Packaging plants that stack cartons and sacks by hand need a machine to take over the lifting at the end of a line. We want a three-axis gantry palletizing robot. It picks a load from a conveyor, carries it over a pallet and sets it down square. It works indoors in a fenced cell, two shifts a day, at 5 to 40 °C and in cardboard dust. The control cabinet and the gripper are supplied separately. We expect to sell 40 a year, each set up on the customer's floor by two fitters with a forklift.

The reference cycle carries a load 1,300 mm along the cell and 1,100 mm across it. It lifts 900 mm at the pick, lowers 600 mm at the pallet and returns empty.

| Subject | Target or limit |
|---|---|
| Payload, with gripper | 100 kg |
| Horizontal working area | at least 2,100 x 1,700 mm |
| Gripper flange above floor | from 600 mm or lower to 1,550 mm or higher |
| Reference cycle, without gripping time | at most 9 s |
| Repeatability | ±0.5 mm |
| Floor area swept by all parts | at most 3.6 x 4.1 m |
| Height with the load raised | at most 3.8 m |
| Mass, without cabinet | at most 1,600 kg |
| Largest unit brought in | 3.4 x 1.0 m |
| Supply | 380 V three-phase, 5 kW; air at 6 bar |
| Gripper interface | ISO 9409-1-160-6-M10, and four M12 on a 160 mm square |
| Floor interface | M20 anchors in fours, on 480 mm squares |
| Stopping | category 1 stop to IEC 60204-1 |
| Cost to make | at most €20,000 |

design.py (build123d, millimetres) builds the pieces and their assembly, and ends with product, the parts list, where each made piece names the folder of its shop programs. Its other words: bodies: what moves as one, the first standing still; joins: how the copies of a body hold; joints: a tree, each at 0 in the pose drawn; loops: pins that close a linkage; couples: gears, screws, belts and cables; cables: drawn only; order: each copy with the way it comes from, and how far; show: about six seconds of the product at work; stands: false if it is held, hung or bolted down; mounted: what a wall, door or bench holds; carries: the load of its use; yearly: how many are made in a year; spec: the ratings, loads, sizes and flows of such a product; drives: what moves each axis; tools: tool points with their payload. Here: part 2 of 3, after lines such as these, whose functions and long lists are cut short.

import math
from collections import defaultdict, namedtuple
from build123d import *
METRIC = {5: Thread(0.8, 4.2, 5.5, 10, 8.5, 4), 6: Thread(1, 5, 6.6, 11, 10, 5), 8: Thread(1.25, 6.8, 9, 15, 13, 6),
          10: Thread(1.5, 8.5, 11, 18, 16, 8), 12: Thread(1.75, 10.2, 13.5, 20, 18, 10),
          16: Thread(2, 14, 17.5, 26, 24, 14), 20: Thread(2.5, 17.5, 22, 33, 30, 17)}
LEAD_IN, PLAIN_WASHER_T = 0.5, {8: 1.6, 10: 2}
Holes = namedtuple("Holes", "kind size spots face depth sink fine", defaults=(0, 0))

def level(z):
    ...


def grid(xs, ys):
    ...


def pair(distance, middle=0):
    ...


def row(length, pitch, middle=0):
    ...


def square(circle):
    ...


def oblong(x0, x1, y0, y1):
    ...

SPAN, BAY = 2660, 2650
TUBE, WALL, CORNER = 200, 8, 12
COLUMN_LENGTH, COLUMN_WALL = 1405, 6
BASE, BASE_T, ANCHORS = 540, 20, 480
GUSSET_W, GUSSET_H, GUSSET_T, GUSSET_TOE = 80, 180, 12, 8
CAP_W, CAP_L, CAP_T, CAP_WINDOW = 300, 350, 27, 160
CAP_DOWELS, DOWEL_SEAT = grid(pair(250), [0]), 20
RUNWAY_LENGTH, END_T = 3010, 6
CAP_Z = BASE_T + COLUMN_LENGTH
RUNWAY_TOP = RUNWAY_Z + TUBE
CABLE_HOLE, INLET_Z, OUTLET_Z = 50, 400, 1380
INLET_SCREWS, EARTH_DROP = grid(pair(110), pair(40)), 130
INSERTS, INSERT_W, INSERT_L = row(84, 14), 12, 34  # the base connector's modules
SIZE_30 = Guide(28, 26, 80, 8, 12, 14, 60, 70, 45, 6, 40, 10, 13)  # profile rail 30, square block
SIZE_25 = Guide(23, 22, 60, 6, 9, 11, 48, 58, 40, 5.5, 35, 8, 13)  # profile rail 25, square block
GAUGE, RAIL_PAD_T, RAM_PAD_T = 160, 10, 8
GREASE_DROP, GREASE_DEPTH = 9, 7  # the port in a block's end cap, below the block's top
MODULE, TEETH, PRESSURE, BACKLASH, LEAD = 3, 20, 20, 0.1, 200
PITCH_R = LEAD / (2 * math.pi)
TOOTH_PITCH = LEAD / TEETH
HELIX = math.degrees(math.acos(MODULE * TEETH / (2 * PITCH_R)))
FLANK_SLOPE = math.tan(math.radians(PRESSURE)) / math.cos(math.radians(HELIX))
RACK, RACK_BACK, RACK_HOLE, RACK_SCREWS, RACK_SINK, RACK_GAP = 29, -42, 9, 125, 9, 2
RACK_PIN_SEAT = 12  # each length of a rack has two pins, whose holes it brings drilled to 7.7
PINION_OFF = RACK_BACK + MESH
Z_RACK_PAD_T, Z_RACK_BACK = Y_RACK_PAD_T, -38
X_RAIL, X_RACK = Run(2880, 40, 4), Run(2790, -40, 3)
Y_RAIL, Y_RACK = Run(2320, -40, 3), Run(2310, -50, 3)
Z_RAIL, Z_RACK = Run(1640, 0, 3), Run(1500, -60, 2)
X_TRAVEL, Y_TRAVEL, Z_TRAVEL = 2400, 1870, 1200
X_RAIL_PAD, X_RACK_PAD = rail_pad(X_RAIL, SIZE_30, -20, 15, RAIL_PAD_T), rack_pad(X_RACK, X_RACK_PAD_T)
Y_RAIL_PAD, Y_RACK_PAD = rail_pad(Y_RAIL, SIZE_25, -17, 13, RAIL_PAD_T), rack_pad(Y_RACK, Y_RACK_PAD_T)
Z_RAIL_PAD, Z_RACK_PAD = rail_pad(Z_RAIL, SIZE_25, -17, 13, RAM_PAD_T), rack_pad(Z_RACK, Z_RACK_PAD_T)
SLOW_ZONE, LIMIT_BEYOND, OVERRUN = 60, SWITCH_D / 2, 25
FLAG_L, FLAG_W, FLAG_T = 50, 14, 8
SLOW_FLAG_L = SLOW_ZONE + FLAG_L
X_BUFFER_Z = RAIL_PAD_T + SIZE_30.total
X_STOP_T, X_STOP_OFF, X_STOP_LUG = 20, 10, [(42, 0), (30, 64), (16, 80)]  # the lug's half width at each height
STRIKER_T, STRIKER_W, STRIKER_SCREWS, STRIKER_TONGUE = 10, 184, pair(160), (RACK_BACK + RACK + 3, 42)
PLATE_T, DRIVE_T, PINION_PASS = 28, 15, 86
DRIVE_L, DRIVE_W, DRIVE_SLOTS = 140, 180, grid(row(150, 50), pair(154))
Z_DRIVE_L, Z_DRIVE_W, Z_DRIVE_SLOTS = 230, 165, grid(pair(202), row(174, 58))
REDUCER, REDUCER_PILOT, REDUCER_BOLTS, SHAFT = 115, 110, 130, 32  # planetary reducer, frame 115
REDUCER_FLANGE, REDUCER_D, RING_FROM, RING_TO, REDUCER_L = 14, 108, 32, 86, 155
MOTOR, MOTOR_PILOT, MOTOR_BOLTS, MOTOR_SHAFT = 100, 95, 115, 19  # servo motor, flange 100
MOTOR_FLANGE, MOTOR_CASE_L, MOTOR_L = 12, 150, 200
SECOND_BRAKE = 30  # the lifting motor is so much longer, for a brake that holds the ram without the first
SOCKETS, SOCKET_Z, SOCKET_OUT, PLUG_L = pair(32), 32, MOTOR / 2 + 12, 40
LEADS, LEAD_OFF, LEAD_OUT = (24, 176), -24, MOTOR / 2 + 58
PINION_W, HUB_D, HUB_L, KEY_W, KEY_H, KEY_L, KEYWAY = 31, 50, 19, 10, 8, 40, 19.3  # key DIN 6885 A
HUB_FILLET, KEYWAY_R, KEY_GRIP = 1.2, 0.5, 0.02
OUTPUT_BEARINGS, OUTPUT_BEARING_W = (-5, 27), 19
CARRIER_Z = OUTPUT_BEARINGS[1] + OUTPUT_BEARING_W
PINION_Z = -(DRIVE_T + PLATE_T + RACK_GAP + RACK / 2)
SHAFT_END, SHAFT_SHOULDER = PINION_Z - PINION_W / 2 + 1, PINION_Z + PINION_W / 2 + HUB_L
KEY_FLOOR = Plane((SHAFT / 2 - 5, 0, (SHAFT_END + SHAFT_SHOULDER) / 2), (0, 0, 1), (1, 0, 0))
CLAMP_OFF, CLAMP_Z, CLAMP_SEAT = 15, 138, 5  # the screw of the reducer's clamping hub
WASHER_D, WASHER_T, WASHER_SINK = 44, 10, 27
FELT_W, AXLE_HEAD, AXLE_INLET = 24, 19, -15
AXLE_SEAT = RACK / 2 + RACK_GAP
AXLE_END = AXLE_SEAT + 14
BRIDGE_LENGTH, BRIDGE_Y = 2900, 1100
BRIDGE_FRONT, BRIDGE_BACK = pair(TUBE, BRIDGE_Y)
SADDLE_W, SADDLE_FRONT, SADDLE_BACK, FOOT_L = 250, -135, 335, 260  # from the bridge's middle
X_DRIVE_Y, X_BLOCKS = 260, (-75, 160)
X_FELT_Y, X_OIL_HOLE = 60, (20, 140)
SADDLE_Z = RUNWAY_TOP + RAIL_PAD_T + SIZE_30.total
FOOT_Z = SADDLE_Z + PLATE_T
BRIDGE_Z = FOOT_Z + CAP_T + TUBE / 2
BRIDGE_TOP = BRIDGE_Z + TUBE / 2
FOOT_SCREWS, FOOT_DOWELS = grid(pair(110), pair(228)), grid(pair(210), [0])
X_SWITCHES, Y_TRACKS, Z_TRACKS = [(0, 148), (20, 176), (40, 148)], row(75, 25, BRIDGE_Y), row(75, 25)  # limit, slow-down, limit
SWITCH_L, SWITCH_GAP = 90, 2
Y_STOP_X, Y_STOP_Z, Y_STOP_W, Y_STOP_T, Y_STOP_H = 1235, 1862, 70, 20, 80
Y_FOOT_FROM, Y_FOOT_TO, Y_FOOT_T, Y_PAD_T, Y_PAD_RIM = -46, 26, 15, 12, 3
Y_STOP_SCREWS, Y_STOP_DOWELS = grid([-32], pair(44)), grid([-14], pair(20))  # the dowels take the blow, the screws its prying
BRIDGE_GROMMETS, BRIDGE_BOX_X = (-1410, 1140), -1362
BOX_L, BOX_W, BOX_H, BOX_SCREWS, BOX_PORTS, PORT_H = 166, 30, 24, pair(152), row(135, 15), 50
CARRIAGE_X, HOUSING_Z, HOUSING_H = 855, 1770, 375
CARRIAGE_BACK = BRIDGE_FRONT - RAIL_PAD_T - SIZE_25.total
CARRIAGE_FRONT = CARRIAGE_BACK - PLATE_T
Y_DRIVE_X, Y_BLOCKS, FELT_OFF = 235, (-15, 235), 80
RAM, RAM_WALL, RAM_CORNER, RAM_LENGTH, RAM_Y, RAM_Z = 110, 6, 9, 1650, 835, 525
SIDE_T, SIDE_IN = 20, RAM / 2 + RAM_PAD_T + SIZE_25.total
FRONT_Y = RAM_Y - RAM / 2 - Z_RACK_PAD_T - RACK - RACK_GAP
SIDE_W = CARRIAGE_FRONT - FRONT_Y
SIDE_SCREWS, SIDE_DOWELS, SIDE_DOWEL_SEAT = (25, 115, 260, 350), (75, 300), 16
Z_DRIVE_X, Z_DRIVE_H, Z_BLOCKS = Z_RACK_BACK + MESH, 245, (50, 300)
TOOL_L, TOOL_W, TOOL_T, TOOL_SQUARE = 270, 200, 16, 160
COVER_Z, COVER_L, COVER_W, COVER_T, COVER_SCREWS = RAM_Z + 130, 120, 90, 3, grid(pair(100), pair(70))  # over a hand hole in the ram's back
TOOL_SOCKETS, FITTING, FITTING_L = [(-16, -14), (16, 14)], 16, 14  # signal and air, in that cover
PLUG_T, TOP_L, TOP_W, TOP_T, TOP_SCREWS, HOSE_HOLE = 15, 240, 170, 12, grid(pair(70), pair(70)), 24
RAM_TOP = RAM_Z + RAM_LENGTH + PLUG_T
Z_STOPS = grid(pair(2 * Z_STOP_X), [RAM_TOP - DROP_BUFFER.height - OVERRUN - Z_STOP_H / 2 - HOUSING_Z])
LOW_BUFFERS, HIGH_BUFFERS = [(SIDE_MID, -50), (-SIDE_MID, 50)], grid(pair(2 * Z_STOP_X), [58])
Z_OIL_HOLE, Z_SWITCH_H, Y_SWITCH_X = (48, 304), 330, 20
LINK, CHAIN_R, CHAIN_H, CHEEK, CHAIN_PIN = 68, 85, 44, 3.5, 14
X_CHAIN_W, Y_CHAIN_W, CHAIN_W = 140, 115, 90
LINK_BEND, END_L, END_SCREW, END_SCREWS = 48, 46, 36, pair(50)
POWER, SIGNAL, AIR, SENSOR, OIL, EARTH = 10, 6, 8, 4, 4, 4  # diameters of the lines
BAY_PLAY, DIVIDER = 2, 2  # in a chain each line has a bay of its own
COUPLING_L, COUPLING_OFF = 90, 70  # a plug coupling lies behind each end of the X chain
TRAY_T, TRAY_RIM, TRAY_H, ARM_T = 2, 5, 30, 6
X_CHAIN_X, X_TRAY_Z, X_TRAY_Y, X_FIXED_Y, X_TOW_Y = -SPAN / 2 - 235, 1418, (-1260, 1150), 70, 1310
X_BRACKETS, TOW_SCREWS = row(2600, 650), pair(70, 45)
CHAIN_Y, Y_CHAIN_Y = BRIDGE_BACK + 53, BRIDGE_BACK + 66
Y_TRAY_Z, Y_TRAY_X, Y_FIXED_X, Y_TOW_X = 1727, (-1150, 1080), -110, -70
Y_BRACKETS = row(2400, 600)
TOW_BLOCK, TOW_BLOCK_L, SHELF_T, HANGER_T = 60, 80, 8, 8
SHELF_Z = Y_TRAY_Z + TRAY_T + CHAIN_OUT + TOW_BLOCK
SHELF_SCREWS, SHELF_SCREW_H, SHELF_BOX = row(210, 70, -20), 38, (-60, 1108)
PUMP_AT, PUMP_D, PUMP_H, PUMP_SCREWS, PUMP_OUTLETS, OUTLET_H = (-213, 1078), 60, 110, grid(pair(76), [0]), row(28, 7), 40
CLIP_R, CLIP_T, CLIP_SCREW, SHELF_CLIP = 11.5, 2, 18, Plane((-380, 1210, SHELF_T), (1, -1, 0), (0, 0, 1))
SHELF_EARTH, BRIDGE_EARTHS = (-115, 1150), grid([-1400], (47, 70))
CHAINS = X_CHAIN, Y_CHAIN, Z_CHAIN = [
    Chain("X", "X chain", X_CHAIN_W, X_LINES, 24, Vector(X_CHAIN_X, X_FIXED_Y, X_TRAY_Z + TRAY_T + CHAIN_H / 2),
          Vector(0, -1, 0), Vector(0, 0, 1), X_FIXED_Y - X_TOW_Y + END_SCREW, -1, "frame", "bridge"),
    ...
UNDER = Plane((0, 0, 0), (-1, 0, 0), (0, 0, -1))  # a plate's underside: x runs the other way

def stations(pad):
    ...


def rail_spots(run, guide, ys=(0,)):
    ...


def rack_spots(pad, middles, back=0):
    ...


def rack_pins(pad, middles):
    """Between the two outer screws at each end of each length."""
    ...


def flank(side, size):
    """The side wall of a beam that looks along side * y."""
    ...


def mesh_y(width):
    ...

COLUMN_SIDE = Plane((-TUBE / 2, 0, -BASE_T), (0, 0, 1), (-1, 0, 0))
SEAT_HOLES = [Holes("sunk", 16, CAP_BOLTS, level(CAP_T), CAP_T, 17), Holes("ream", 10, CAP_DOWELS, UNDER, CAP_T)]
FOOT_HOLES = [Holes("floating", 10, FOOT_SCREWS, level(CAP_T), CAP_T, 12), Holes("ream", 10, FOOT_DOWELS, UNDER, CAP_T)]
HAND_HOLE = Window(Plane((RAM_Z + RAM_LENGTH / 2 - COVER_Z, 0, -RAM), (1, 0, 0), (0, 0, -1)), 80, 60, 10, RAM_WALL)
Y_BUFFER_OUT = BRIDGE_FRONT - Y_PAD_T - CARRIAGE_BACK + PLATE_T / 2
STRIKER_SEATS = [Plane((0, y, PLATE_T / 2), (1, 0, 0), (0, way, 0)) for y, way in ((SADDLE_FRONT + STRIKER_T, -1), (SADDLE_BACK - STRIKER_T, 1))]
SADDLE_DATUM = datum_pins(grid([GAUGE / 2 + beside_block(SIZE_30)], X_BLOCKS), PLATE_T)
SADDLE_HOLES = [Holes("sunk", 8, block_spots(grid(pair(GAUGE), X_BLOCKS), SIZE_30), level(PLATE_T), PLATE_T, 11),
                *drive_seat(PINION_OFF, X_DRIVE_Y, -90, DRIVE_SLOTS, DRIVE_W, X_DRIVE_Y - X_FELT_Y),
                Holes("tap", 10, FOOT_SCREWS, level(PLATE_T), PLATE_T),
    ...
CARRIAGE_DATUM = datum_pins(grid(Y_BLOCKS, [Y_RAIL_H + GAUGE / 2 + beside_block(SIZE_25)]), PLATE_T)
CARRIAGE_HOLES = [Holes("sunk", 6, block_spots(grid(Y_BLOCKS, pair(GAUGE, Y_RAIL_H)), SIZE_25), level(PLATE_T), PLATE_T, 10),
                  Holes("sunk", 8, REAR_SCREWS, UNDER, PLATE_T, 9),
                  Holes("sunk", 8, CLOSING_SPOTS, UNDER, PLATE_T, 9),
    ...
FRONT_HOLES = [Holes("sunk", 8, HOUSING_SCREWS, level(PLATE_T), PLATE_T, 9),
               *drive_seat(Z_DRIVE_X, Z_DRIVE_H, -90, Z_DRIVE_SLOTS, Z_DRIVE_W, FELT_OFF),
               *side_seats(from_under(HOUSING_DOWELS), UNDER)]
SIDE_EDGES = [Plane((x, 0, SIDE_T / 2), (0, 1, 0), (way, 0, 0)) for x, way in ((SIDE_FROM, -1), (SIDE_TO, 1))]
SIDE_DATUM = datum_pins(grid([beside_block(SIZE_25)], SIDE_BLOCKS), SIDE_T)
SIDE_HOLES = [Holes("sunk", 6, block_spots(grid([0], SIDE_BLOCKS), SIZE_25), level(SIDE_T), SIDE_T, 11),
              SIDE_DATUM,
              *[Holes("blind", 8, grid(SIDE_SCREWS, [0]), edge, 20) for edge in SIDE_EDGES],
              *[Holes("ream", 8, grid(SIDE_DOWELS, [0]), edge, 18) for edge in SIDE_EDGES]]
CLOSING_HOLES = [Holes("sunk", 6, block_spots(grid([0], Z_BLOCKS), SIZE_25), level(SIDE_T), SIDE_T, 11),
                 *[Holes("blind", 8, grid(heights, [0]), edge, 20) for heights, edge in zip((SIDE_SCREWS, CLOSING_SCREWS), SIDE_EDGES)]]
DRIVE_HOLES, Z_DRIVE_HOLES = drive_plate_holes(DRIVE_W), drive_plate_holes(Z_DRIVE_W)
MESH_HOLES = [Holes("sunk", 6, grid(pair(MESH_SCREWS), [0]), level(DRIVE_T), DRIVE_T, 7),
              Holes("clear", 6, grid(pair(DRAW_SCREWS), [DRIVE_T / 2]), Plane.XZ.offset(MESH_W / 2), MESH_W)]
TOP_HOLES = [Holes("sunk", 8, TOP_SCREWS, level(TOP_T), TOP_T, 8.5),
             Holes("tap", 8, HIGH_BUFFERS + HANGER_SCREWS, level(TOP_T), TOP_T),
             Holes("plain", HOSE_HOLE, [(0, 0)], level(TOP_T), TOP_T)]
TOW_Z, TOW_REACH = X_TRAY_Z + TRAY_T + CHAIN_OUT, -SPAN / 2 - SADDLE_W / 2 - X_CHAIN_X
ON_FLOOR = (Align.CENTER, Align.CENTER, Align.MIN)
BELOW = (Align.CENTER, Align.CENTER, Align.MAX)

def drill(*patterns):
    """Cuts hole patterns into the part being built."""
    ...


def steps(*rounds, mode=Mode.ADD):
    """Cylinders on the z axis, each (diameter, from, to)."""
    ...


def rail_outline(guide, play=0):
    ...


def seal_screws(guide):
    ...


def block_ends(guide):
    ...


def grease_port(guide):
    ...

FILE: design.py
def block_seal(guide):
    """The ball return cap with its wiper, its two M3 screws and its grease port."""
    with BuildPart() as piece:
        with BuildSketch(Plane.YZ.offset(guide.block_l / 2)) as sketch:
            Polygon(*oblong(*pair(guide.block_w - 1), guide.floor, guide.total - 1), align=None)
            chamfer(sketch.vertices().group_by(Axis.Y)[-1], 3)
            Polygon(*rail_outline(guide, 0.2), align=None, mode=Mode.SUBTRACT)
        extrude(amount=guide.seal)
        with Locations(block_ends(guide)[0]), Locations(*seal_screws(guide)):
            steps((3, -5, 0))
        drill(Holes("tap", 6, [(0, 0)], grease_port(guide), GREASE_DEPTH),
              Holes("plain", 3, [(grease_port(guide).origin.X - GREASE_DEPTH, 0)], level(guide.total - GREASE_DROP), guide.height))
    return piece.part


def rack(pad):
    """Back on y = 0, with a tooth gap at each end."""
    length, middles = pad.run.length, row(pad.run.length, pad.pitch)
    lean, depth = math.tan(math.radians(HELIX)), 2.25 * MODULE
    narrow, wide = TOOTH_PITCH / 4 - 1.25 * MODULE * FLANK_SLOPE, TOOTH_PITCH / 4 + MODULE * FLANK_SLOPE
    with BuildPart() as piece:
        Box(length, RACK, RACK, align=(Align.CENTER, Align.MIN, Align.MIN))
        chamfer(piece.edges().filter_by(Axis.X).group_by(Axis.Y)[0], 1)
        with BuildSketch():
            with Locations(*grid(row(length + TOOTH_PITCH, TOOTH_PITCH, -lean * RACK / 2), [RACK])):
                Polygon((-narrow, -depth), (narrow, -depth), (wide, 0), (-wide, 0), align=None)
        extrude(amount=RACK * math.hypot(1, lean), dir=(lean, 0, 1), mode=Mode.SUBTRACT)
        drill(Holes("sunk", 8, rack_spots(pad, middles), level(RACK), RACK, RACK_SINK),
              Holes("ream", 8, rack_pins(pad, middles), level(RACK), RACK))
    return piece.part


def helical_wheel(width):
    """Right-handed involute teeth about z = 0, where a gap lies on the x axis."""
    base, root, tip = PITCH_R * math.cos(math.atan(FLANK_SLOPE)), PITCH_R - 1.25 * MODULE, PITCH_R + MODULE
    twist = math.degrees(width * math.tan(math.radians(HELIX)) / PITCH_R)

    def on_flank(radius, tooth, side):
        roll = math.sqrt(max(radius / base, 1) ** 2 - 1)
        half = (TOOTH_PITCH / 2 - BACKLASH) / (2 * PITCH_R) + FLANK_SLOPE - math.atan(FLANK_SLOPE) - roll + math.atan(roll)
        return Vector(radius, 0).rotate(Axis.Z, (tooth + 0.5) * 360 / TEETH - twist / 2 + side * math.degrees(half))

    radii = [base + (tip - base) * (k / 4) ** 2 for k in range(5)]
    with BuildSketch(level(-width / 2)) as section:
        with BuildLine():
            for k in range(TEETH):
                for side in (-1, 1):
                    Line(on_flank(root, k, side), on_flank(base, k, side))
                    Spline(*[on_flank(r, k, side) for r in radii])
                RadiusArc(on_flank(tip, k, -1), on_flank(tip, k, 1), -tip)
                RadiusArc(on_flank(root, k, 1), on_flank(root, k + 1, -1), -root)
        make_face()
    return Solid.extrude_linear_with_rotation(section.sketch.face(), (0, 0, -width / 2), (0, 0, width), twist)


def make_pinion():
    """Sold with the racks, its flanks ground after hardening."""
    teeth = helical_wheel(PINION_W)
    with BuildPart() as piece:
        add(teeth)
        steps((HUB_D, PINION_W / 2, PINION_W / 2 + HUB_L))
        steps((SHAFT, -PINION_W / 2, PINION_W / 2 + HUB_L), mode=Mode.SUBTRACT)
        circles = piece.edges().filter_by(GeomType.CIRCLE)
        chamfer(circles.group_by(Axis.Z)[-1] + [circles.group_by(SortBy.RADIUS)[0].sort_by(Axis.Z)[0]], 1)
        fillet(piece.edges().filter_by(GeomType.CIRCLE).filter_by(lambda edge: math.isclose(edge.radius, HUB_D / 2)).sort_by(Axis.Z)[0], HUB_FILLET)
        with BuildSketch(), Locations((KEYWAY / 2, 0)):
            RectangleRounded(KEYWAY, KEY_W, KEYWAY_R)
        extrude(amount=PINION_W + HUB_L, both=True, mode=Mode.SUBTRACT)
    return piece.part


def make_felt_pinion():
    teeth = helical_wheel(FELT_W)
    with BuildPart() as piece:
        add(teeth)
        Hole(6.05)
    return piece.part


def make_felt_axle():
    """Oil enters by the stud or by the head, and the other inlet is plugged; it leaves under the felt."""
    half = FELT_W / 2 + 0.1
    with BuildPart() as piece:
        with BuildSketch(level(-half)):
            RegularPolygon(AXLE_HEAD / 2, 6, major_radius=False)
        extrude(amount=-6)
        steps((12, -half, half), (22, half, AXLE_SEAT), (8, AXLE_SEAT, AXLE_END))
        steps((3, AXLE_INLET - 2, AXLE_END), mode=Mode.SUBTRACT)
        with BuildSketch(Plane.XZ), Locations((0, 0), (0, AXLE_INLET)):
            Circle(1.25)
        extrude(amount=-AXLE_HEAD, mode=Mode.SUBTRACT)
    return piece.part


def make_oil_pump():
    with BuildPart() as piece:
        with BuildSketch():
            RectangleRounded(90, PUMP_D + 2, 8)
        extrude(amount=5)
        steps((PUMP_D, 5, 48), (PUMP_D - 4, 48, PUMP_H - 16), (PUMP_D, PUMP_H - 16, PUMP_H))
        fillet(piece.edges().sort_by(Axis.Z)[-1], 3)
        with BuildSketch(Plane.YZ), Locations(*grid(PUMP_OUTLETS, [OUTLET_H])):
            Circle(3)
        extrude(amount=PUMP_D / 2 + 5)
        drill(Holes("clear", 5, PUMP_SCREWS, level(5), 5))
    return piece.part


def buffer(size):
    with BuildPart() as piece:
        steps((size.diameter, 0, size.height), (size.stud, -size.stud_l, 0))
        fillet(piece.edges().sort_by(Axis.Z)[-1], size.diameter / 6)
    return piece.part


# ---------------------------------------------------------------- bought pieces: reducer, its inside
def ring(outer, inner, start, end):
    with BuildPart() as piece:
        steps((outer, start, end))
        steps((inner, start, end), mode=Mode.SUBTRACT)
    return piece.part


def make_reducer_flange():
    with BuildPart() as piece:
        with BuildSketch():
            RectangleRounded(REDUCER, REDUCER, 10)
        extrude(amount=REDUCER_FLANGE)
        steps((REDUCER_PILOT - 0.04, -12, 0), (REDUCER_D, REDUCER_FLANGE, RING_FROM), (90, RING_FROM, CARRIER_Z))
        chamfer(piece.edges().sort_by(Axis.Z)[0], 1)
        steps((56, -12, OUTPUT_BEARINGS[0]), (60, *OUTPUT_BEARINGS), *[(68, z, z + OUTPUT_BEARING_W) for z in OUTPUT_BEARINGS], mode=Mode.SUBTRACT)
        drill(Holes("clear", 8, square(REDUCER_BOLTS), level(REDUCER_FLANGE), REDUCER_FLANGE))
    return piece.part


def make_reducer_seal():
    with BuildPart() as piece:
        with BuildSketch(Plane.XZ):
            Polygon((21, -12), (28.2, -12), (28.2, -5), (21, -5), (19.2, -7), (19.2, -10), align=None)
        revolve(axis=Axis.Z)
    return piece.part


def make_reducer_adapter():
    with BuildPart() as piece:
        steps((REDUCER_D, RING_TO, RING_TO + 30))
        with BuildSketch(level(RING_TO + 30)) as sketch:
            Rectangle(110, 110)
            chamfer(sketch.vertices(), 12)
        extrude(amount=REDUCER_L - RING_TO - 30)
        steps((55, RING_TO, RING_TO + 13), (50, RING_TO + 13, REDUCER_L - 4), (MOTOR_PILOT, REDUCER_L - 4, REDUCER_L), mode=Mode.SUBTRACT)
        drill(Holes("tap", 8, square(MOTOR_BOLTS), level(REDUCER_L), 18),
              Holes("plain", 12, [(CLAMP_OFF, CLAMP_Z)], Plane.XZ.offset(55), 45))  # for the clamp screw's key
    return piece.part


def make_reducer_output():
    with BuildPart() as piece:
        steps((SHAFT - 0.03, SHAFT_END, SHAFT_SHOULDER), (39.96, SHAFT_SHOULDER, CARRIER_Z + 0.1),
              (48, CARRIER_Z + 0.1, CARRIER_Z + 2), (84, CARRIER_Z + 2, 56))
        chamfer(piece.edges().sort_by(Axis.Z)[0], 1)
        with PolarLocations(25, 3):
            steps((39.6, 56, 79))
        with BuildSketch(KEY_FLOOR):
            SlotOverall(KEY_L, KEY_W - KEY_GRIP)  # P9
        extrude(amount=KEY_H, mode=Mode.SUBTRACT)
        steps((12, SHAFT_END, SHAFT_END + 28), mode=Mode.SUBTRACT)  # centre hole DIN 332 DS M12
    return piece.part


def make_key():
    with BuildPart() as piece:
        with BuildSketch(KEY_FLOOR):
            SlotOverall(KEY_L, KEY_W)
        extrude(amount=KEY_H)
        chamfer(piece.edges().group_by(Axis.X)[-1], KEYWAY_R)
    return piece.part


def make_reducer_input():
    """Sun gear with the slit hub that clamps the motor's shaft."""
    with BuildPart() as piece:
        steps((10, 58, 80), (36, 80, RING_TO - 0.1), (29.96, RING_TO - 0.1, RING_TO + 13.1), (36, RING_TO + 13.1, 128), (46, 128, 148))
        steps((MOTOR_SHAFT, 108, 148), mode=Mode.SUBTRACT)
        with Locations((CLAMP_OFF, 0, CLAMP_Z - 5)):
            Box(20, 2, 30, mode=Mode.SUBTRACT)
        spot = [(CLAMP_OFF, CLAMP_Z)]
        drill(Holes("plain", 11, spot, Plane.XZ.offset(25), 25 - CLAMP_SEAT), Holes("clear", 6, spot, Plane.XZ.offset(CLAMP_SEAT), CLAMP_SEAT),
              Holes("tap", 6, spot, Plane.XZ, 25))
    return piece.part


# ---------------------------------------------------------------- bought pieces: servo motor, its inside
def motor_section():
    with BuildSketch() as sketch:
        Rectangle(MOTOR, MOTOR)
        chamfer(sketch.vertices(), 18)
        with Locations(*square(MOTOR_BOLTS)):
            Circle(8.5, mode=Mode.SUBTRACT)
    return sketch.sketch


def lead_end(z):
    return Plane((-LEAD_OUT, LEAD_OFF, z), (0, 1, 0), (-1, 0, 0))


def socket_end(x):
    return Plane((x, -SOCKET_OUT, SOCKET_Z), (1, 0, 0), (0, -1, 0))


def socket(plane, length, lead=0):
    """A round M16 x 1 socket, on the case or on a flying lead."""
    with Locations(plane):
        steps((20, -length, 0))
        if lead:
            steps((8, -lead, -length))
        steps((16, -9, 0), mode=Mode.SUBTRACT)


def motor_case(flying):
    section, more = motor_section(), SECOND_BRAKE if flying else 0
    with BuildPart() as piece:
        with BuildSketch():
            RectangleRounded(MOTOR, MOTOR, 8)
        extrude(amount=MOTOR_FLANGE)
        extrude(section, amount=MOTOR_CASE_L + more)
        steps((MOTOR_PILOT - 0.04, -3, 0))
        steps((24, -3, 2), (47, 2, 16), (88, 16, 132 + more), (47, 132 + more, 146 + more), (24, 146 + more, MOTOR_CASE_L + more), mode=Mode.SUBTRACT)
        drill(Holes("clear", 8, square(MOTOR_BOLTS), level(MOTOR_FLANGE), MOTOR_FLANGE))
        if flying:
            socket(lead_end(LEADS[0]), 16, LEAD_OUT - MOTOR / 2)
        else:
            for x in SOCKETS:
                socket(socket_end(x), SOCKET_OUT - MOTOR / 2)
    return piece.part


def encoder_cover(flying):
    section = motor_section()
    with BuildPart() as piece:
        extrude(Pos(0, 0, MOTOR_CASE_L) * section, amount=MOTOR_L - MOTOR_CASE_L)
        chamfer(piece.edges().group_by(Axis.Z)[-1], 2)
        steps((84, MOTOR_CASE_L, MOTOR_L - 4), mode=Mode.SUBTRACT)
        if flying:
            socket(lead_end(LEADS[1]), 16, LEAD_OUT - MOTOR / 2)
    return piece.part


def stator(stack):
    return ring(88, 51, 24, 24 + stack)


def rotor(stack, more=0):
    with BuildPart() as piece:
        steps((MOTOR_SHAFT, -45, -3), (19.96, -3, 16.1), (26, 16.1, 131.9 + more), (50, 24, 24 + stack),
              (19.96, 131.9 + more, 147 + more), (9, 147 + more, 170 + more))
        chamfer(piece.edges().sort_by(Axis.Z)[0], 1)
    return piece.part


# ---------------------------------------------------------------- bought pieces: chain and electrics
def lanes(chain):
    """Where each line lies across the chain."""
    spots, edge = {}, -sum(d + BAY_PLAY + DIVIDER for d in chain.lines.values()) / 2
    for line, diameter in chain.lines.items():
        spots[line] = edge + (diameter + BAY_PLAY + DIVIDER) / 2
        edge += diameter + BAY_PLAY + DIVIDER
    return spots


def dividers(chain):
    edges = {lane + side * (chain.lines[line] + BAY_PLAY + DIVIDER) / 2 for line, lane in lanes(chain).items() for side in (-1, 1)}
    return sorted(y for y in edges if abs(y) + DIVIDER < chain.width / 2 - 2 * CHEEK)


def chain_piece(chain, eyes, pins):
    """Side cheeks with eyes at x = 0, pins at x = LINK, or both; an end piece has a web with two M6 inserts. It bends toward +z."""
    half, clear = chain.width / 2, CHAIN_H / 2 + 1
    web = 0 if eyes and pins else END_SCREW if eyes else LINK - END_SCREW
    start, end = (clear if eyes else LINK - END_L), (LINK - clear if pins else END_L)
    with BuildPart() as piece:
        with Locations(((start + end) / 2, -half + CHEEK + 0.1)):
            Box(end - start, 2 * CHEEK + 0.2, CHAIN_H)
        if eyes:
            with BuildSketch(Plane.XZ.offset(half - CHEEK)):
                Circle(CHAIN_H / 2)
                Rectangle(clear, CHAIN_H, align=(Align.MIN, Align.CENTER))
                Circle(CHAIN_PIN / 2 + 0.1, mode=Mode.SUBTRACT)
            extrude(amount=CHEEK)
        if pins:
            inner = Plane((LINK, 2 * CHEEK + 0.2 - half, 0), (1, 0, 0), (0, -1, 0))
            with BuildSketch(inner):
                Circle(CHAIN_H / 2)
                Rectangle(clear, CHAIN_H, align=(Align.MAX, Align.CENTER))
            extrude(amount=CHEEK)
            with Locations(inner):
                steps((CHAIN_PIN, CHEEK, 2 * CHEEK + 0.4))
                steps((8, 0, 2 * CHEEK + 0.4), mode=Mode.SUBTRACT)
        mirror(about=Plane.XZ)
        if web:
            with Locations((web, 0, -CHAIN_H / 2)):
                Box(2 * (END_L - END_SCREW), chain.width, 12, align=ON_FLOOR)
            drill(Holes("tap", 6, grid([web], END_SCREWS), level(12 - CHAIN_H / 2), 12))
        else:
            with Locations(*[(LINK / 2, 0, z) for z in pair(CHAIN_H - 11)]):
                Box(end - start + 16, chain.width - 4 * CHEEK - 1, 3)
                Box(end - start, chain.width, 3)
            with Locations(*grid([LINK / 2], dividers(chain))):
                Box(12, DIVIDER, CHAIN_H - 11)
    return piece.part


def strain_relief(chain):
    """A slit rubber block on the web of a chain's end piece. Each lane is 0.5 narrower than the line that it grips."""
    with BuildPart() as piece:
        with BuildSketch(Plane.YZ):
            Polygon(*oblong(*pair(chain.width - 4 * CHEEK - 0.4), 12 - CHAIN_H / 2, CHAIN_H / 2 - 4), align=None)
            for line, lane in lanes(chain).items():
                with Locations((lane, 0)):
                    Circle((chain.lines[line] - 0.5) / 2, mode=Mode.SUBTRACT)
        extrude(amount=6, both=True)
    return piece.part


def make_chain_coupling():
    with BuildPart() as piece:
        with BuildSketch(Plane.YZ):
            RectangleRounded(X_CHAIN_W - 6, CHAIN_H - 6, 2)
        extrude(amount=COUPLING_L / 2, both=True)
        with BuildSketch(Plane.YZ.offset(COUPLING_L / 2)):
            RectangleRounded(X_CHAIN_W, CHAIN_H, 5)
        extrude(amount=-COUPLING_L * 2 / 3)
        drill(Holes("tap", 6, grid([0], END_SCREWS), UNDER.offset(CHAIN_H / 2), 12))
    return piece.part


def make_cable_clip():
    with BuildPart() as piece:
        with BuildSketch(Plane.YZ):
            Rectangle(CLIP_SCREW + 7, CLIP_T, align=(Align.MIN, Align.MIN))
            with Locations((0, CLIP_R)):
                Circle(CLIP_R)
                Circle(CLIP_R - CLIP_T - 0.5, mode=Mode.SUBTRACT)
        extrude(amount=6, both=True)
        drill(Holes("clear", 5, [(0, CLIP_SCREW)], level(CLIP_T), CLIP_T))
    return piece.part


def turned(*rounds):
    with BuildPart() as piece:
        steps(*rounds)
    return piece.part


def make_motor_plug():
    with BuildPart() as piece:
        steps((16, -8, 0), (22, 0, 14), (19, 14, PLUG_L - 8), (13, PLUG_L - 8, PLUG_L))
        chamfer(piece.edges().sort_by(Axis.Z)[0], LEAD_IN)
    return piece.part


def grommet(hole, wall):
    with BuildPart() as piece:
        steps((hole + 8, 0, 2), (hole, -wall, 0), (hole + 2, -wall - 2, -wall))
        steps((hole - 5, -wall - 2, 2), mode=Mode.SUBTRACT)
    return piece.part


def make_sensor_box():
    with BuildPart() as piece:
        with BuildSketch():
            RectangleRounded(BOX_W, BOX_L, 5)
        extrude(amount=BOX_H)
        with Locations(*grid([0], BOX_PORTS)):
            steps((12, BOX_H, BOX_H + 12), (10, BOX_H + 12, PORT_H))
        drill(Holes("clear", 5, grid([0], BOX_SCREWS), level(BOX_H), BOX_H))
    return piece.part


def make_base_connector():
    with BuildPart() as piece:
        with BuildSketch():
            RectangleRounded(126, 60, 6)
        extrude(amount=5)
        with BuildSketch():
            RectangleRounded(96, 54, 6)
        extrude(amount=32)
        with BuildSketch(level(14)):
            RectangleRounded(88, 46, 3)
        extrude(amount=18, mode=Mode.SUBTRACT)
        with BuildSketch(level(32)), Locations(*grid(INSERTS, [0])):
            Rectangle(INSERT_W, INSERT_L)
        extrude(amount=-32 - 2 * COLUMN_WALL)
        drill(Holes("clear", 5, INLET_SCREWS, level(5), 5))
    return piece.part


def make_earth_lug():
    with BuildPart() as piece:
        steps((12, 0, 1))
        Box(22, 6, 1, align=(Align.MIN, Align.CENTER, Align.MIN))
        with Locations((17, 0)):
            Box(10, 6, 6, align=ON_FLOOR)
        Hole(3.2)
    return piece.part


def bulkhead(nose, bore):
    """An M16 x 1.5 elbow, held in the ram's cover by a nut. It is low enough to pass into the housing, and its mouth looks down."""
    with BuildPart() as piece:
        with BuildSketch():
            RegularPolygon(9.5, 6, major_radius=False)
        extrude(amount=4)
        steps((FITTING, -FITTING_L, 0), (18, 4, 23))
        with Locations(Plane((0, 0, 14), (0, 1, 0), (1, 0, 0))):
            steps((nose, 0, 22))
            steps((bore, 10, 22), (6, 0, 10), mode=Mode.SUBTRACT)
        steps((AIR, -FITTING_L, 18), mode=Mode.SUBTRACT)
    return piece.part


# ---------------------------------------------------------------- standard parts
def cap_screw(size, length):
    with BuildPart() as piece:
        steps((size, -length, 0), (METRIC[size].head, 0, size))
        with BuildSketch(level(size)):
            RegularPolygon(METRIC[size].key / 2, 6, major_radius=False)
        extrude(amount=-0.55 * size, mode=Mode.SUBTRACT)
    return piece.part


def make_tray_screw():
    with BuildPart() as piece:
        steps((6, -8, 0), (10.5, 0, 1))
        with Locations((0, 0, 1)):
            Cone(5.25, 2.5, 2.3, align=ON_FLOOR)
        with BuildSketch(level(3.3)):
            RegularPolygon(2, 6, major_radius=False)
        extrude(amount=-2, mode=Mode.SUBTRACT)
    return piece.part


def make_port_plug():
    with BuildPart() as piece:
        steps((6, -6, 0))
        with BuildSketch():
            RegularPolygon(1.5, 6, major_radius=False)
        extrude(amount=-2.3, mode=Mode.SUBTRACT)
    return piece.part


def make_pinion_screw():
    with BuildPart() as piece:
        steps((12, -30, -7.44))
        Cone(6, 13.44, 7.44, align=BELOW)
        with BuildSketch():
            RegularPolygon(4, 6, major_radius=False)
        extrude(amount=-4.3, mode=Mode.SUBTRACT)
    return piece.part


def nut(size, flats, height, collar=0):
    with BuildPart() as piece:
        with BuildSketch():
            RegularPolygon(flats / 2, 6, major_radius=False)
        extrude(amount=height)
        steps((flats - 1, 0, height + collar))
        Hole(size / 2)
    return piece.part


def dowel(size, length):
    with BuildPart() as piece:
        steps((size, 0, length))
        chamfer(piece.edges().filter_by(GeomType.CIRCLE), size / 10)
    return piece.part


# ---------------------------------------------------------------- where each copy goes, in the order of assembly
RIGHT, LEFT, BACK, FRONT, UP, DOWN = (1, 0, 0), (-1, 0, 0), (0, 1, 0), (0, -1, 0), (0, 0, 1), (0, 0, -1)
FLIP = Rot(0, 180, 0)
places, bodies = defaultdict(list), defaultdict(list)
order, joins, joints, couples, loops, drives = [], [], [], [], [], []


def frame(origin, x, z):
    return Plane(origin, x, z).location


def way(place, own=UP):
    """A direction of the place's own frame, in the product's."""
    return [round(v, 6) for v in (place * Pos(*own)).position - place.position]


def new(piece, body, *where):
    names = [f"{piece}-{len(places[piece]) + k + 1}" for k in range(len(where))]
    places[piece] += where
    bodies[body] += names
    return names

def step(sequence, names, side=UP, travel=100):
    sequence.append({"put": names, "from": list(side), "travel": travel} if any("put" in s for s in sequence) else {"put": names})
    return names


def put(sequence, piece, body, where, side=None, travel=60, to=None, by="weld"):
    """Copies that come along side, or else along their own z, and are joined to a copy that is there."""
    names = step(sequence, new(piece, body, *where), side or way(where[0]), travel)
    joins.extend([name, to, by] for name in names if to)
    return names


def screws(sequence, size, length, body, place, spots, z):
    return put(sequence, f"Screw M{size}x{length}", body, [place * Pos(x, y, z) for x, y in spots], travel=length + 15)


def screws_on_washers(sequence, size, length, body, place, spots, z):
    put(sequence, f"Washer M{size}", body, [place * Pos(x, y, z) for x, y in spots], travel=15)
    screws(sequence, size, length, body, place, spots, z + PLAIN_WASHER_T[size])


def sunk_screws(sequence, length, body, place, holes):
    return screws(sequence, holes.size, length, body, place * holes.face.location, holes.spots, -holes.sink)


def fit_datum(sequence, body, place, holes, plate_copy):
    put(sequence, "Dowel 8x30", body, [place * holes.face.location * Pos(*spot, -holes.sink) for spot in holes.spots], to=plate_copy, by="press")


def group(sequence, name, own, side=UP, travel=100):
    sequence.append({"group": name, "steps": own})
    step(sequence, [f"@{name}"], side, travel)


def weld_pads(sequence, piece, body, pad, lines, tube, turn=0):
    return put(sequence, piece, body, [line * Pos(x, 0) * Rot(0, 0, turn) for line in lines for x in stations(pad)], to=tube)


def fit_rail(sequence, piece, body, seat, run, guide, screw_l):
    """It is clamped against its shoulder while the screws are tightened."""
    name, = put(sequence, piece, body, [seat])
    spots = rail_spots(run, guide)
    screws(sequence, guide.screw, screw_l, body, seat, spots, guide.height - guide.sink)
    put(sequence, f"Rail cap M{guide.screw}", body, [seat * Pos(*spot, guide.height) for spot in spots], travel=10, to=name, by="press")


def fit_rack(sequence, piece, body, line, pad, pad_copies):
    """It is pushed against its shoulder, spaced at its joints with a mating rack and screwed down, then reamed with its pad and pinned."""
    seat = line * Pos(0, 0, pad.seat)
    name, = put(sequence, piece, body, [seat * Pos(pad.run.middle, 0)], way(seat, BACK), 30)
    screws(sequence, 8, 30, body, seat, rack_spots(pad, stations(pad)), RACK - RACK_SINK)
    for x, pad_copy in zip(stations(pad), pad_copies):
        put(sequence, "Dowel 8x40", body, [seat * Pos(*spot, -RACK_PIN_SEAT) for spot in rack_pins(pad, [x])], to=pad_copy, by="press")
    return name


def fit_blocks(sequence, size, guide, body, seat, xs, run, end=-1):
    """Each block is offered to one end of its rail and slid on. Its outer port takes a grease nipple, its inner one a plug."""
    start = run.middle + end * (run.length / 2 + guide.block_l / 2 + guide.seal + 0.5)
    for x in sorted(xs, reverse=end < 0):
        place = seat * Pos(x, 0)
        caps = [place, place * Rot(0, 0, 180)]
        names = new(f"Block {size}", body, place) + new(f"Block seal {size}", body, *caps)
        sequence.append({"put": names, "path": [way(seat, (start - x, 0, 0)), way(seat, (0, 0, 80))]})
        for piece, cap in zip(("Grease nipple", "Port plug"), caps if x == max(xs) else caps[::-1]):
            put(sequence, piece, body, [cap * grease_port(guide).location], travel=20)


def hinge(name, on, moves, at, axis, **more):
    joints.append({"name": name, "type": "hinge", "on": on, "moves": moves, "at": list(at), "axis": list(axis), **more})


def rolls_on(name, body, place, wheel, rack_copy, axis):
    hinge(name, body, name, place.position, way(place))
    sense = -1 if axis == "Z" else 1  # on Z it is the rack that travels
    couples.append({"follows": name, "drive": axis, "ratio": sense * 360 / LEAD, "between": [wheel, rack_copy]})


def fit_felt(sequence, name, body, place, offset, rack_copy, inlet=0):
    place = place * Pos(offset, 0, PINION_Z) * Rot(0, 0, inlet)
    axle, wheel = new("Felt axle", body, place) + new("Felt pinion", f"{name} oiler", place)
    step(sequence, [axle, wheel], way(place, DOWN), 40)
    rolls_on(f"{name} oiler", body, place, wheel, rack_copy, name[0])
    ends[f"{name} oiler"] = place


def fit_drive(name, body, place, rack_copy):
    """Plate, reducer, pinion and motor are built on the bench, lowered into the rack and drawn into mesh. Gives the ends of the two plugs."""
    lifts = name == "Z"
    kind, ratio, torque, efficiency = ("Z ", 15, 6.4, 0.93) if lifts else ("XY ", 10, 3.2, 0.95)
    plate_name, slots, width, holes = ("Z drive plate", Z_DRIVE_SLOTS, Z_DRIVE_W, Z_DRIVE_HOLES) if lifts else ("Drive plate", DRIVE_SLOTS, DRIVE_W, DRIVE_HOLES)
    slow, fast, motor, own = f"{name} pinion", f"{name} rotor", place * Pos(0, 0, REDUCER_L), []
    rear = motor * Pos(0, 0, SECOND_BRAKE if lifts else 0)
    put(own, plate_name, body, [place * FLIP])
    fixed = [c for part in ("flange", "ring gear", "adapter", "seal", "input bearing") for c in new(f"{kind}reducer {part}", body, place)]
    fixed += new(kind + "reducer output bearing", body, *[place * Pos(0, 0, z) for z in OUTPUT_BEARINGS])
    output, sun = new(kind + "reducer output", slow, place) + new(kind + "reducer input", fast, place)
    step(own, [*fixed, output, sun], way(place))
    sunk_screws(own, 35, body, place * FLIP, holes[0])
    for spot in square(REDUCER_BOLTS):
        own.append({"put": new("Lock nut M8", body, place * Pos(*spot, REDUCER_FLANGE)), "path": [way(place, (0, 0, 16)), way(place, (*spot, 0))]})
    put(own, "Key", slow, [place], way(place, RIGHT), 20, output, "press")
    pinion, = put(own, "Pinion", slow, [place * Pos(0, 0, PINION_Z)], way(place, DOWN))
    end = place * Pos(0, 0, PINION_Z - PINION_W / 2) * FLIP
    put(own, "Pinion washer", slow, [end])
    put(own, "Pinion screw", slow, [end * Pos(0, 0, WASHER_T - 0.06)])
    case = [c for part in ("case", "stator", "brake") for c in new(f"{kind}motor {part}", body, motor)]
    case += [c for part in ("encoder", "cover", *["second brake"] * lifts) for c in new(f"{kind}motor {part}", body, rear)]
    case += new(kind + "motor bearing", body, motor * Pos(0, 0, 2), rear * Pos(0, 0, 132))
    shaft, = new(kind + "motor rotor", fast, motor)
    step(own, [*case, shaft], way(place))
    screws(own, 8, 25, body, motor, square(MOTOR_BOLTS), MOTOR_FLANGE)
    put(own, "Screw M6x16", fast, [place * Plane.XZ.location * Pos(CLAMP_OFF, CLAMP_Z, CLAMP_SEAT)], travel=80)
    joins.append([sun, shaft, "clamp"])
    order.append({"group": f"{name} drive", "steps": own})
    order.append({"put": [f"@{name} drive"], "path": [way(place, (0, 0, PINION_W + 2)), way(place, (0, 0, 90))],
                  "lead": LEAD / math.tan(math.radians(HELIX)), "at": list(place.position)})  # only the pinion turns on the way in
    block = place * Pos(0, mesh_y(width), -DRIVE_T)
    put(order, "Mesh block", body, [block])
    sunk_screws(order, 20, body, block, MESH_HOLES[0])
    screws(order, 6, 35, body, block * MESH_HOLES[1].face.location, MESH_HOLES[1].spots, 0)
    screws_on_washers(order, 8, 30, body, place, slots, 0)
    plugs = [spot * p.location for spot, p in zip((motor, rear), map(lead_end, LEADS) if lifts else map(socket_end, SOCKETS))]
    for piece, plug in zip(("Motor plug", "Encoder plug"), plugs):  # their keys differ, so neither enters the other's socket
        put(order, piece, body, [plug], travel=20)
    rolls_on(slow, body, place, pinion, rack_copy, name[0])
    hinge(fast, body, fast, motor.position, way(place))
    couples.append({"follows": fast, "drive": slow, "ratio": ratio, "between": [sun, output], "unit": True})
    rated = round(torque * ratio * efficiency / PITCH_R * 1000)
    drives.append({"joint": name[0], "by": [case[0], shaft], "rated": rated, "peak": 3 * rated, "speed": round(3000 / 60 / ratio * LEAD), "brake": True})
    return [(p * Pos(0, 0, PLUG_L)).position for p in plugs]


def fit_switches(body, faces, nut):
    """Inductive switches, each locked by a nut so far behind its face. Gives the ends where their leads leave."""
    for face in faces:
        put(order, "Proximity switch", body, [face], travel=90)
        put(order, "Switch nut", body, [face * Pos(0, 0, nut)], travel=SWITCH_L - nut + 5)
    return [(face * Pos(0, 0, SWITCH_L)).position for face in faces]


def flag_spots(switches, travel):
    """For switches at (along, across): a limit flag beyond each end of the range, and a slow-down flag astride it, whose edge is also the home mark."""
    (first, first_track), (middle, track), (last, last_track) = switches
    beyond, inside = math.copysign(FLAG_L / 2 + LIMIT_BEYOND, travel), math.copysign(SLOW_ZONE - SLOW_FLAG_L / 2, travel)
    return {"Switch flag": [(first - beyond, first_track), (last + travel + beyond, last_track)],
            "Slow flag": [(middle + inside, track), (middle + travel - inside, track)]}


def chain_pins(chain, travel=0):
    """The pins as (along, across): out along the fixed run, round the bend and back to the moving end."""
    def on_path(s, turn):
        angle = min(max(s - turn, 0) / CHAIN_R, math.pi)
        return min(s, turn) + CHAIN_R * math.sin(angle) - max(s - turn - math.pi * CHAIN_R, 0), CHAIN_R * (1 - math.cos(angle))

    end = chain.end + chain.way * travel
    turn = (chain.links * LINK - math.pi * CHAIN_R + end) / 2
    for _ in range(6):
        pins, s = [(0, 0)], 0
        for _ in range(chain.links):
            for _ in range(6):
                s += LINK - math.dist(on_path(s, turn), pins[-1])
            pins.append(on_path(s, turn))
        turn += (end - pins[-1][0]) / 2
    return pins


def chain_headings(pins):
    return [0, *(math.degrees(math.atan2(abs(b[1] - a[1]), b[0] - a[0])) for a, b in zip(pins, pins[1:])), 180]


def chain_bends(chain, travel=0):
    headings = chain_headings(chain_pins(chain, travel))
    return [b - a for a, b in zip(headings, headings[1:])]


def fit_chain(chain, fixed_screw, moving_screw):
    """Each link is a body of its own. The screws are (length, grip). Gives the middle of each piece with its body."""
    base, pins, bends = frame(chain.origin, chain.along, chain.across), chain_pins(chain), chain_bends(chain)
    spots = [base * Pos(s, 0, t) * Rot(0, -heading, 0) for (s, t), heading in zip([(-LINK, 0), *pins], chain_headings(pins))]
    owners = [chain.fixed, *(f"{chain.name} link {k + 1}" for k in range(chain.links)), chain.moving]
    kinds = ["fixed end", *["link"] * chain.links, "moving end"]
    for kind, owner, spot in zip(kinds, owners, spots):
        names = new(f"{chain.kind} {kind}", owner, spot)
        if owner != chain.moving:  # the cheeks spring open over the pins, and a button locks each
            names += new(f"{chain.kind} button", owner, *[spot * frame((LINK, y, 0), RIGHT, (0, y, 0)) for y in pair(chain.width + 0.4)])
        if kind != "link":
            names += new(f"{chain.name} strain relief", owner, spot * Pos(END_SCREW if owner == chain.moving else LINK - END_SCREW, 0))
        order.append({"put": names, "in_place": "opened"})
    for k, x, (length, grip) in ((0, LINK - END_SCREW, fixed_screw), (-1, END_SCREW, moving_screw)):
        screws(order, 6, length, owners[k], spots[k] * Pos(x, 0, -CHAIN_H / 2) * FLIP, grid([0], END_SCREWS), grip)
    loops.append({"between": owners[:2], "at": list(spots[1].position), "axis": way(base, FRONT)})
    for k, bend in enumerate(bends[1:], 1):
        hinge(f"{chain.name} chain {k}", owners[k + 1], owners[k], spots[k + 1].position, way(base, BACK), range=[-bend, LINK_BEND - bend], limp=True)
    return [(owner, spot * Pos(LINK / 2, 0)) for owner, spot in zip(owners, spots)]


RUNWAYS = [frame((x, 0, RUNWAY_TOP), FRONT, UP) for x in pair(SPAN)]
SADDLES = [Pos(x, BRIDGE_Y, SADDLE_Z) for x in pair(SPAN)]
BRIDGE = frame((0, BRIDGE_FRONT, BRIDGE_Z), LEFT, FRONT)
CARRIAGE = frame((CARRIAGE_X, CARRIAGE_BACK, HOUSING_Z), RIGHT, FRONT)
RAM_FACE = frame((CARRIAGE_X, RAM_Y - RAM / 2, RAM_Z + RAM_LENGTH / 2), DOWN, FRONT)
X_DRIVES = [frame((x + PINION_OFF, BRIDGE_Y + X_DRIVE_Y, FOOT_Z + DRIVE_T), FRONT, UP) for x in pair(SPAN)]
Y_DRIVE = frame((CARRIAGE_X + Y_DRIVE_X, CARRIAGE_FRONT - DRIVE_T, BRIDGE_Z - PINION_OFF), LEFT, FRONT)
Z_DRIVE = frame((CARRIAGE_X + Z_DRIVE_X, FRONT_Y - PLATE_T - DRIVE_T, HOUSING_Z + Z_DRIVE_H), DOWN, FRONT)
CABLE_COLUMN = Pos(-SPAN / 2, BAY / 2, BASE_T) * COLUMN_SIDE.location
COVER = RAM_FACE * HAND_HOLE.face.location
COUPLINGS = [frame(X_CHAIN.origin + (0, END_SCREW + COUPLING_OFF, 0), BACK, UP), frame((X_CHAIN_X, X_TOW_Y + COUPLING_OFF, TOW_Z - CHAIN_H / 2), BACK, DOWN)]
BRIDGE_BOX = frame((BRIDGE_BOX_X, BRIDGE_BACK, BRIDGE_Z), LEFT, BACK)
CARRIAGE_BOX = Pos(CARRIAGE_X + SHELF_BOX[0], SHELF_BOX[1], SHELF_Z + SHELF_T)
PUMP = Pos(CARRIAGE_X + PUMP_AT[0], PUMP_AT[1], SHELF_Z + SHELF_T)
EARTH_LUGS = [CABLE_COLUMN * Pos(INLET_Z - EARTH_DROP, 0),  # each lies on a bare spot, under a screw of its own
              *[BRIDGE * UNDER.offset(TUBE).location * Pos(*spot) * Rot(0, 0, 180) for spot in BRIDGE_EARTHS],
              Pos(CARRIAGE_X, 0, SHELF_Z) * Pos(*SHELF_EARTH, SHELF_T) * Rot(0, 0, 90)]
ends = {}  # where cables and lines end: plugs, switches, oilers and chain links


def build_frame():
    for k, (x, y) in enumerate(grid(pair(SPAN), pair(BAY))):
        own, foot = [], Pos(x, y)
        base, = put(own, "Base plate", "frame", [foot])
        tube, = put(own, "Cable column tube" if x < 0 < y else "Column tube", "frame", [foot * Pos(0, 0, BASE_T)], to=base)
        gussets = [foot * Rot(0, 0, turn) * frame((TUBE / 2, GUSSET_T / 2, BASE_T), RIGHT, FRONT) for turn in range(0, 360, 90)]
        joins.extend([gusset, tube, "weld"] for gusset in put(own, "Gusset", "frame", gussets, UP, COLUMN_LENGTH, base))
        cap, = put(own, "Column cap", "frame", [foot * Pos(0, 0, CAP_Z)], to=tube)
        group(order, f"column {k + 1}", own)
        put(order, "Dowel 10x40", "frame", [foot * Pos(*spot, CAP_Z + CAP_T - DOWEL_SEAT) for spot in CAP_DOWELS], to=cap, by="press")
    racks = []
    for side, place in zip(("left", "right"), RUNWAYS):
        own, x = [], place.position.X
        tube, = put(own, "Runway tube", "frame", [place])
        stops = [frame((x, y + X_STOP_T / 2, RUNWAY_TOP), RIGHT, FRONT) for y in pair(RUNWAY_LENGTH + X_STOP_T)]
        for stop, end in zip(stops, (FRONT, BACK)):
            put(own, "X stop", "frame", [stop], end, to=tube)
        seats = [Pos(x, y, CAP_Z + CAP_T) for y in pair(BAY)]
        put(own, "Seat plate", "frame", seats, DOWN, to=tube)
        rack_pads = weld_pads(own, "X rack pad", "frame", X_RACK_PAD, [place * Pos(0, RACK_BACK)], tube)
        weld_pads(own, "X rail pad", "frame", X_RAIL_PAD, [place * Pos(0, y) for y in pair(GAUGE)], tube)
        for piece, spots in flag_spots([(-BRIDGE_Y - y, track) for track, y in X_SWITCHES], X_TRAVEL).items():
            if x > 0 or piece == "Slow flag":
                put(own, piece, "frame", [place * Pos(*spot) for spot in spots], to=tube)
        if x < 0:
            put(own, "X tray bracket", "frame", [Pos(X_CHAIN_X, y, X_TRAY_Z - ARM_T) for y in X_BRACKETS], DOWN, to=tube)
        group(order, f"{side} runway", own)
        for seat in seats:
            sunk_screws(order, 35, "frame", seat, SEAT_HOLES[0])
        racks.append(fit_rack(order, "X rack", "frame", place * Pos(0, RACK_BACK), X_RACK_PAD, rack_pads))
        for y in pair(GAUGE):
            seat = place * Pos(0, y, RAIL_PAD_T)
            fit_rail(order, "X rail", "frame", seat, X_RAIL, SIZE_30, 30)
            fit_blocks(order, 30, SIZE_30, "bridge", seat, [-BRIDGE_Y - b for b in X_BLOCKS], X_RAIL)
        for end in (-1, 1):
            put(order, "X buffer", "frame", [frame((x + X_STOP_OFF, end * RUNWAY_LENGTH / 2, RUNWAY_TOP + X_BUFFER_Z), RIGHT, (0, -end, 0))], travel=20)
    return racks


def build_bridge(x_racks):
    for name, saddle, drive, rack_copy in zip(("X left", "X right"), SADDLES, X_DRIVES, x_racks):
        own = []
        plate_copy, = put(own, "Saddle", "bridge", [saddle])
        if name == "X left":
            put(own, "Dowel 10x40", "bridge", [saddle * Pos(*spot, PLATE_T - DOWEL_SEAT) for spot in FOOT_DOWELS], to=plate_copy, by="press")
        fit_datum(own, "bridge", saddle, SADDLE_DATUM, plate_copy)
        for seat, y in zip(STRIKER_SEATS, (SADDLE_FRONT + STRIKER_T, SADDLE_BACK)):
            put(own, "Striker", "bridge", [saddle * frame((0, y, 0), RIGHT, FRONT)], tuple(seat.z_dir))
            screws(own, 8, 25, "bridge", saddle * seat.location, grid(STRIKER_SCREWS, [0]), STRIKER_T)
        fit_felt(own, name, "bridge", drive, X_DRIVE_Y - X_FELT_Y, rack_copy, inlet=90)
        order.extend([{"group": f"{name} saddle", "steps": own}, {"put": [f"@{name} saddle"], "path": [[7, 0, 0], [0, 0, 100]]}])
        sunk_screws(order, 25, "bridge", saddle, SADDLE_HOLES[0])
    own = []
    tube, = put(own, "Bridge tube", "bridge", [BRIDGE])
    for end in (-1, 1):
        put(own, "End plate", "bridge", [BRIDGE * frame((end * (BRIDGE_LENGTH / 2 - END_T), 0, -TUBE / 2), BACK, (end, 0, 0))], to=tube)
    feet = [saddle * Pos(0, 0, PLATE_T) for saddle in SADDLES]
    put(own, "Bridge foot", "bridge", feet, DOWN, to=tube)
    stops = [frame((end * Y_STOP_X, BRIDGE_FRONT - Y_PAD_T, Y_STOP_Z), (end, 0, 0), FRONT) for end in (-1, 1)]
    stop_pads = put(own, "Y stop pad", "bridge", [stop * Pos(0, 0, -Y_PAD_T) for stop in stops], to=tube)
    rack_pads = weld_pads(own, "Y rack pad", "bridge", Y_RACK_PAD, [BRIDGE * Pos(0, RACK_BACK)], tube)
    weld_pads(own, "Y rail pad", "bridge", Y_RAIL_PAD, [BRIDGE * Pos(0, y) for y in pair(GAUGE)], tube, 180)  # shoulders below the rails
    for piece, spots in flag_spots(grid([CARRIAGE_X + Y_SWITCH_X], Y_TRACKS), -Y_TRAVEL).items():
        put(own, piece, "bridge", [Pos(*spot, BRIDGE_TOP) for spot in spots], to=tube)
    put(own, "Y tray bracket", "bridge", [frame((x, Y_CHAIN_Y, Y_TRAY_Z - ARM_T), FRONT, UP) for x in Y_BRACKETS], DOWN, to=tube)
    group(order, "bridge beam", own)
    for foot in feet:
        screws_on_washers(order, 10, 40, "bridge", foot, FOOT_SCREWS, CAP_T - FOOT_HOLES[0].sink)
    face_z = RUNWAY_TOP + FLAG_T + SWITCH_GAP
    for name, saddle, drive, rack_copy, spots in zip(("X left", "X right"), SADDLES, X_DRIVES, x_racks, (X_SWITCHES[1:2], X_SWITCHES)):
        ends[name + " switches"] = fit_switches("bridge", [saddle * Pos(*spot, face_z - SADDLE_Z) for spot in spots], FOOT_Z - face_z)
        ends[name] = fit_drive(name, "bridge", drive, rack_copy)
    y_rack = fit_rack(order, "Y rack", "bridge", BRIDGE * Pos(0, RACK_BACK), Y_RACK_PAD, rack_pads)
    for y in pair(GAUGE):
        seat = BRIDGE * Pos(0, y, RAIL_PAD_T)
        fit_rail(order, "Y rail", "bridge", seat, Y_RAIL, SIZE_25, 30)
        fit_blocks(order, 25, SIZE_25, "carriage", seat, [-CARRIAGE_X - b for b in Y_BLOCKS], Y_RAIL, end=1)
    for side, stop, stop_pad in zip(("left", "right"), stops, stop_pads):
        put(order, "Dowel 10x24", "bridge", [stop * Pos(*spot, -Y_PAD_T) for spot in Y_STOP_DOWELS], to=stop_pad, by="press")
        own = []
        foot, = put(own, "Y stop foot", "bridge", [stop])
        put(own, "Y stop", "bridge", [stop * Plane.YZ.location], FRONT, to=foot)
        group(order, f"{side} Y stop", own, FRONT)
        screws(order, 10, 35, "bridge", stop, Y_STOP_SCREWS, Y_FOOT_T)
        put(order, "Y buffer", "bridge", [stop * frame((0, 0, Y_BUFFER_OUT), BACK, LEFT)], travel=20)
    return y_rack


def build_ram():
    own, middle = [], Pos(CARRIAGE_X, RAM_Y)
    tube, = put(own, "Ram tube", "ram", [RAM_FACE])
    flanks = [RAM_FACE * flank(side, RAM).location for side in (-1, 1)]
    put(own, "Tool plate", "ram", [middle * Pos(0, 0, RAM_Z - TOOL_T)], DOWN, to=tube)
    put(own, "Ram plug", "ram", [middle * Pos(0, 0, RAM_TOP - PLUG_T)], to=tube)
    rack_pads = weld_pads(own, "Z rack pad", "ram", Z_RACK_PAD, [RAM_FACE * Pos(0, Z_RACK_BACK)], tube)
    for place in flanks:
        weld_pads(own, "Z rail pad", "ram", Z_RAIL_PAD, [place], tube)
    for piece, spots in flag_spots(grid([HOUSING_Z + Z_SWITCH_H], Z_TRACKS), -Z_TRAVEL).items():
        put(own, piece, "ram", [frame((CARRIAGE_X + x, RAM_Y + RAM / 2, z), UP, BACK) for z, x in spots], to=tube)
    z_rack = fit_rack(own, "Z rack", "ram", RAM_FACE * Pos(0, Z_RACK_BACK), Z_RACK_PAD, rack_pads)
    for place in flanks:
        seat = place * Pos(0, 0, RAM_PAD_T)
        fit_rail(own, "Z rail", "ram", seat, Z_RAIL, SIZE_25, 25)
        fit_blocks(own, 25, SIZE_25, "carriage", seat, [RAM_FACE.position.Z - HOUSING_Z - h for h in Z_BLOCKS], Z_RAIL)
    top = middle * Pos(0, 0, RAM_TOP)
    lid, = put(own, "Top plate", "ram", [top])
    put(own, "Ram grommet", "ram", [top * Pos(0, 0, TOP_T)], travel=20, to=lid, by="snap")
    sunk_screws(own, 16, "ram", top, TOP_HOLES[0])
    put(own, "Drop buffer", "ram", [top * Pos(*spot) * FLIP for spot in HIGH_BUFFERS], travel=15)
    put(own, "Z buffer", "ram", [middle * Pos(*spot, RAM_Z) for spot in LOW_BUFFERS], travel=15)
    group(order, "ram", own, FRONT, 300)
    own = []  # hose and lead are joined to the fittings outside the hand hole
    put(own, "Ram cover", "ram", [COVER])
    for piece, spot in zip(("Tool socket", "Air coupling"), TOOL_SOCKETS):
        put(own, piece, "ram", [COVER * Pos(*spot, COVER_T)])
        put(own, "Fitting nut", "ram", [COVER * Pos(*spot) * FLIP])
    group(order, "ram cover", own, BACK)
    screws(order, 5, 10, "ram", COVER, COVER_SCREWS, COVER_T)
    return z_rack


def build_carriage(y_rack):
    own = []
    left = frame((CARRIAGE_X - SIDE_IN, RAM_Y, HOUSING_Z + HOUSING_H), BACK, LEFT)
    right = frame((CARRIAGE_X + SIDE_IN, RAM_Y, HOUSING_Z), BACK, RIGHT)
    plate_copy, = put(own, "Carriage plate", "carriage", [CARRIAGE])
    fit_datum(own, "carriage", CARRIAGE, CARRIAGE_DATUM, plate_copy)
    put(own, "Dowel 10x40", "carriage", [CARRIAGE * Pos(*spot, PLATE_T - DOWEL_SEAT) for spot in Z_STOPS], to=plate_copy, by="press")
    put(own, "Z stop", "carriage", [CARRIAGE * Pos(*spot, PLATE_T) for spot in Z_STOPS])
    sunk_screws(own, 35, "carriage", CARRIAGE, CARRIAGE_HOLES[3])
    pinned = []
    side, = put(pinned, "Housing side", "carriage", [left])
    fit_datum(pinned, "carriage", left, SIDE_DATUM, side)
    for edge in SIDE_EDGES:
        put(pinned, "Dowel 8x30", "carriage", [left * edge.location * Pos(h, 0, -SIDE_DOWEL_SEAT) for h in SIDE_DOWELS], to=side, by="press")
    group(own, "housing side", pinned, FRONT)
    sunk_screws(own, 35, "carriage", CARRIAGE, CARRIAGE_HOLES[1])
    fit_felt(own, "Y", "carriage", Y_DRIVE, FELT_OFF, y_rack)
    group(order, "carriage", own, FRONT, 150)  # it hangs on the upper blocks by its datum pins
    sunk_screws(order, 25, "carriage", CARRIAGE, CARRIAGE_HOLES[0])
    z_rack = build_ram()  # it hangs on its upper buffers until the drive is in mesh
    sunk_screws(order, 16, "carriage", left, SIDE_HOLES[0])
    put(order, "Closing side", "carriage", [right], travel=30)  # its blocks place it, so the guide closes without strain
    sunk_screws(order, 16, "carriage", right, CLOSING_HOLES[0])
    sunk_screws(order, 35, "carriage", CARRIAGE, CARRIAGE_HOLES[2])
    own, front = [], CARRIAGE * Pos(0, 0, PLATE_T + SIDE_W)
    put(own, "Housing front", "carriage", [front])
    fit_felt(own, "Z", "carriage", Z_DRIVE, FELT_OFF, z_rack)
    group(order, "housing front", own, FRONT)
    sunk_screws(order, 35, "carriage", front, FRONT_HOLES[0])
    ends["Z"] = fit_drive("Z", "carriage", Z_DRIVE, z_rack)
    ends["Y"] = fit_drive("Y", "carriage", Y_DRIVE, y_rack)
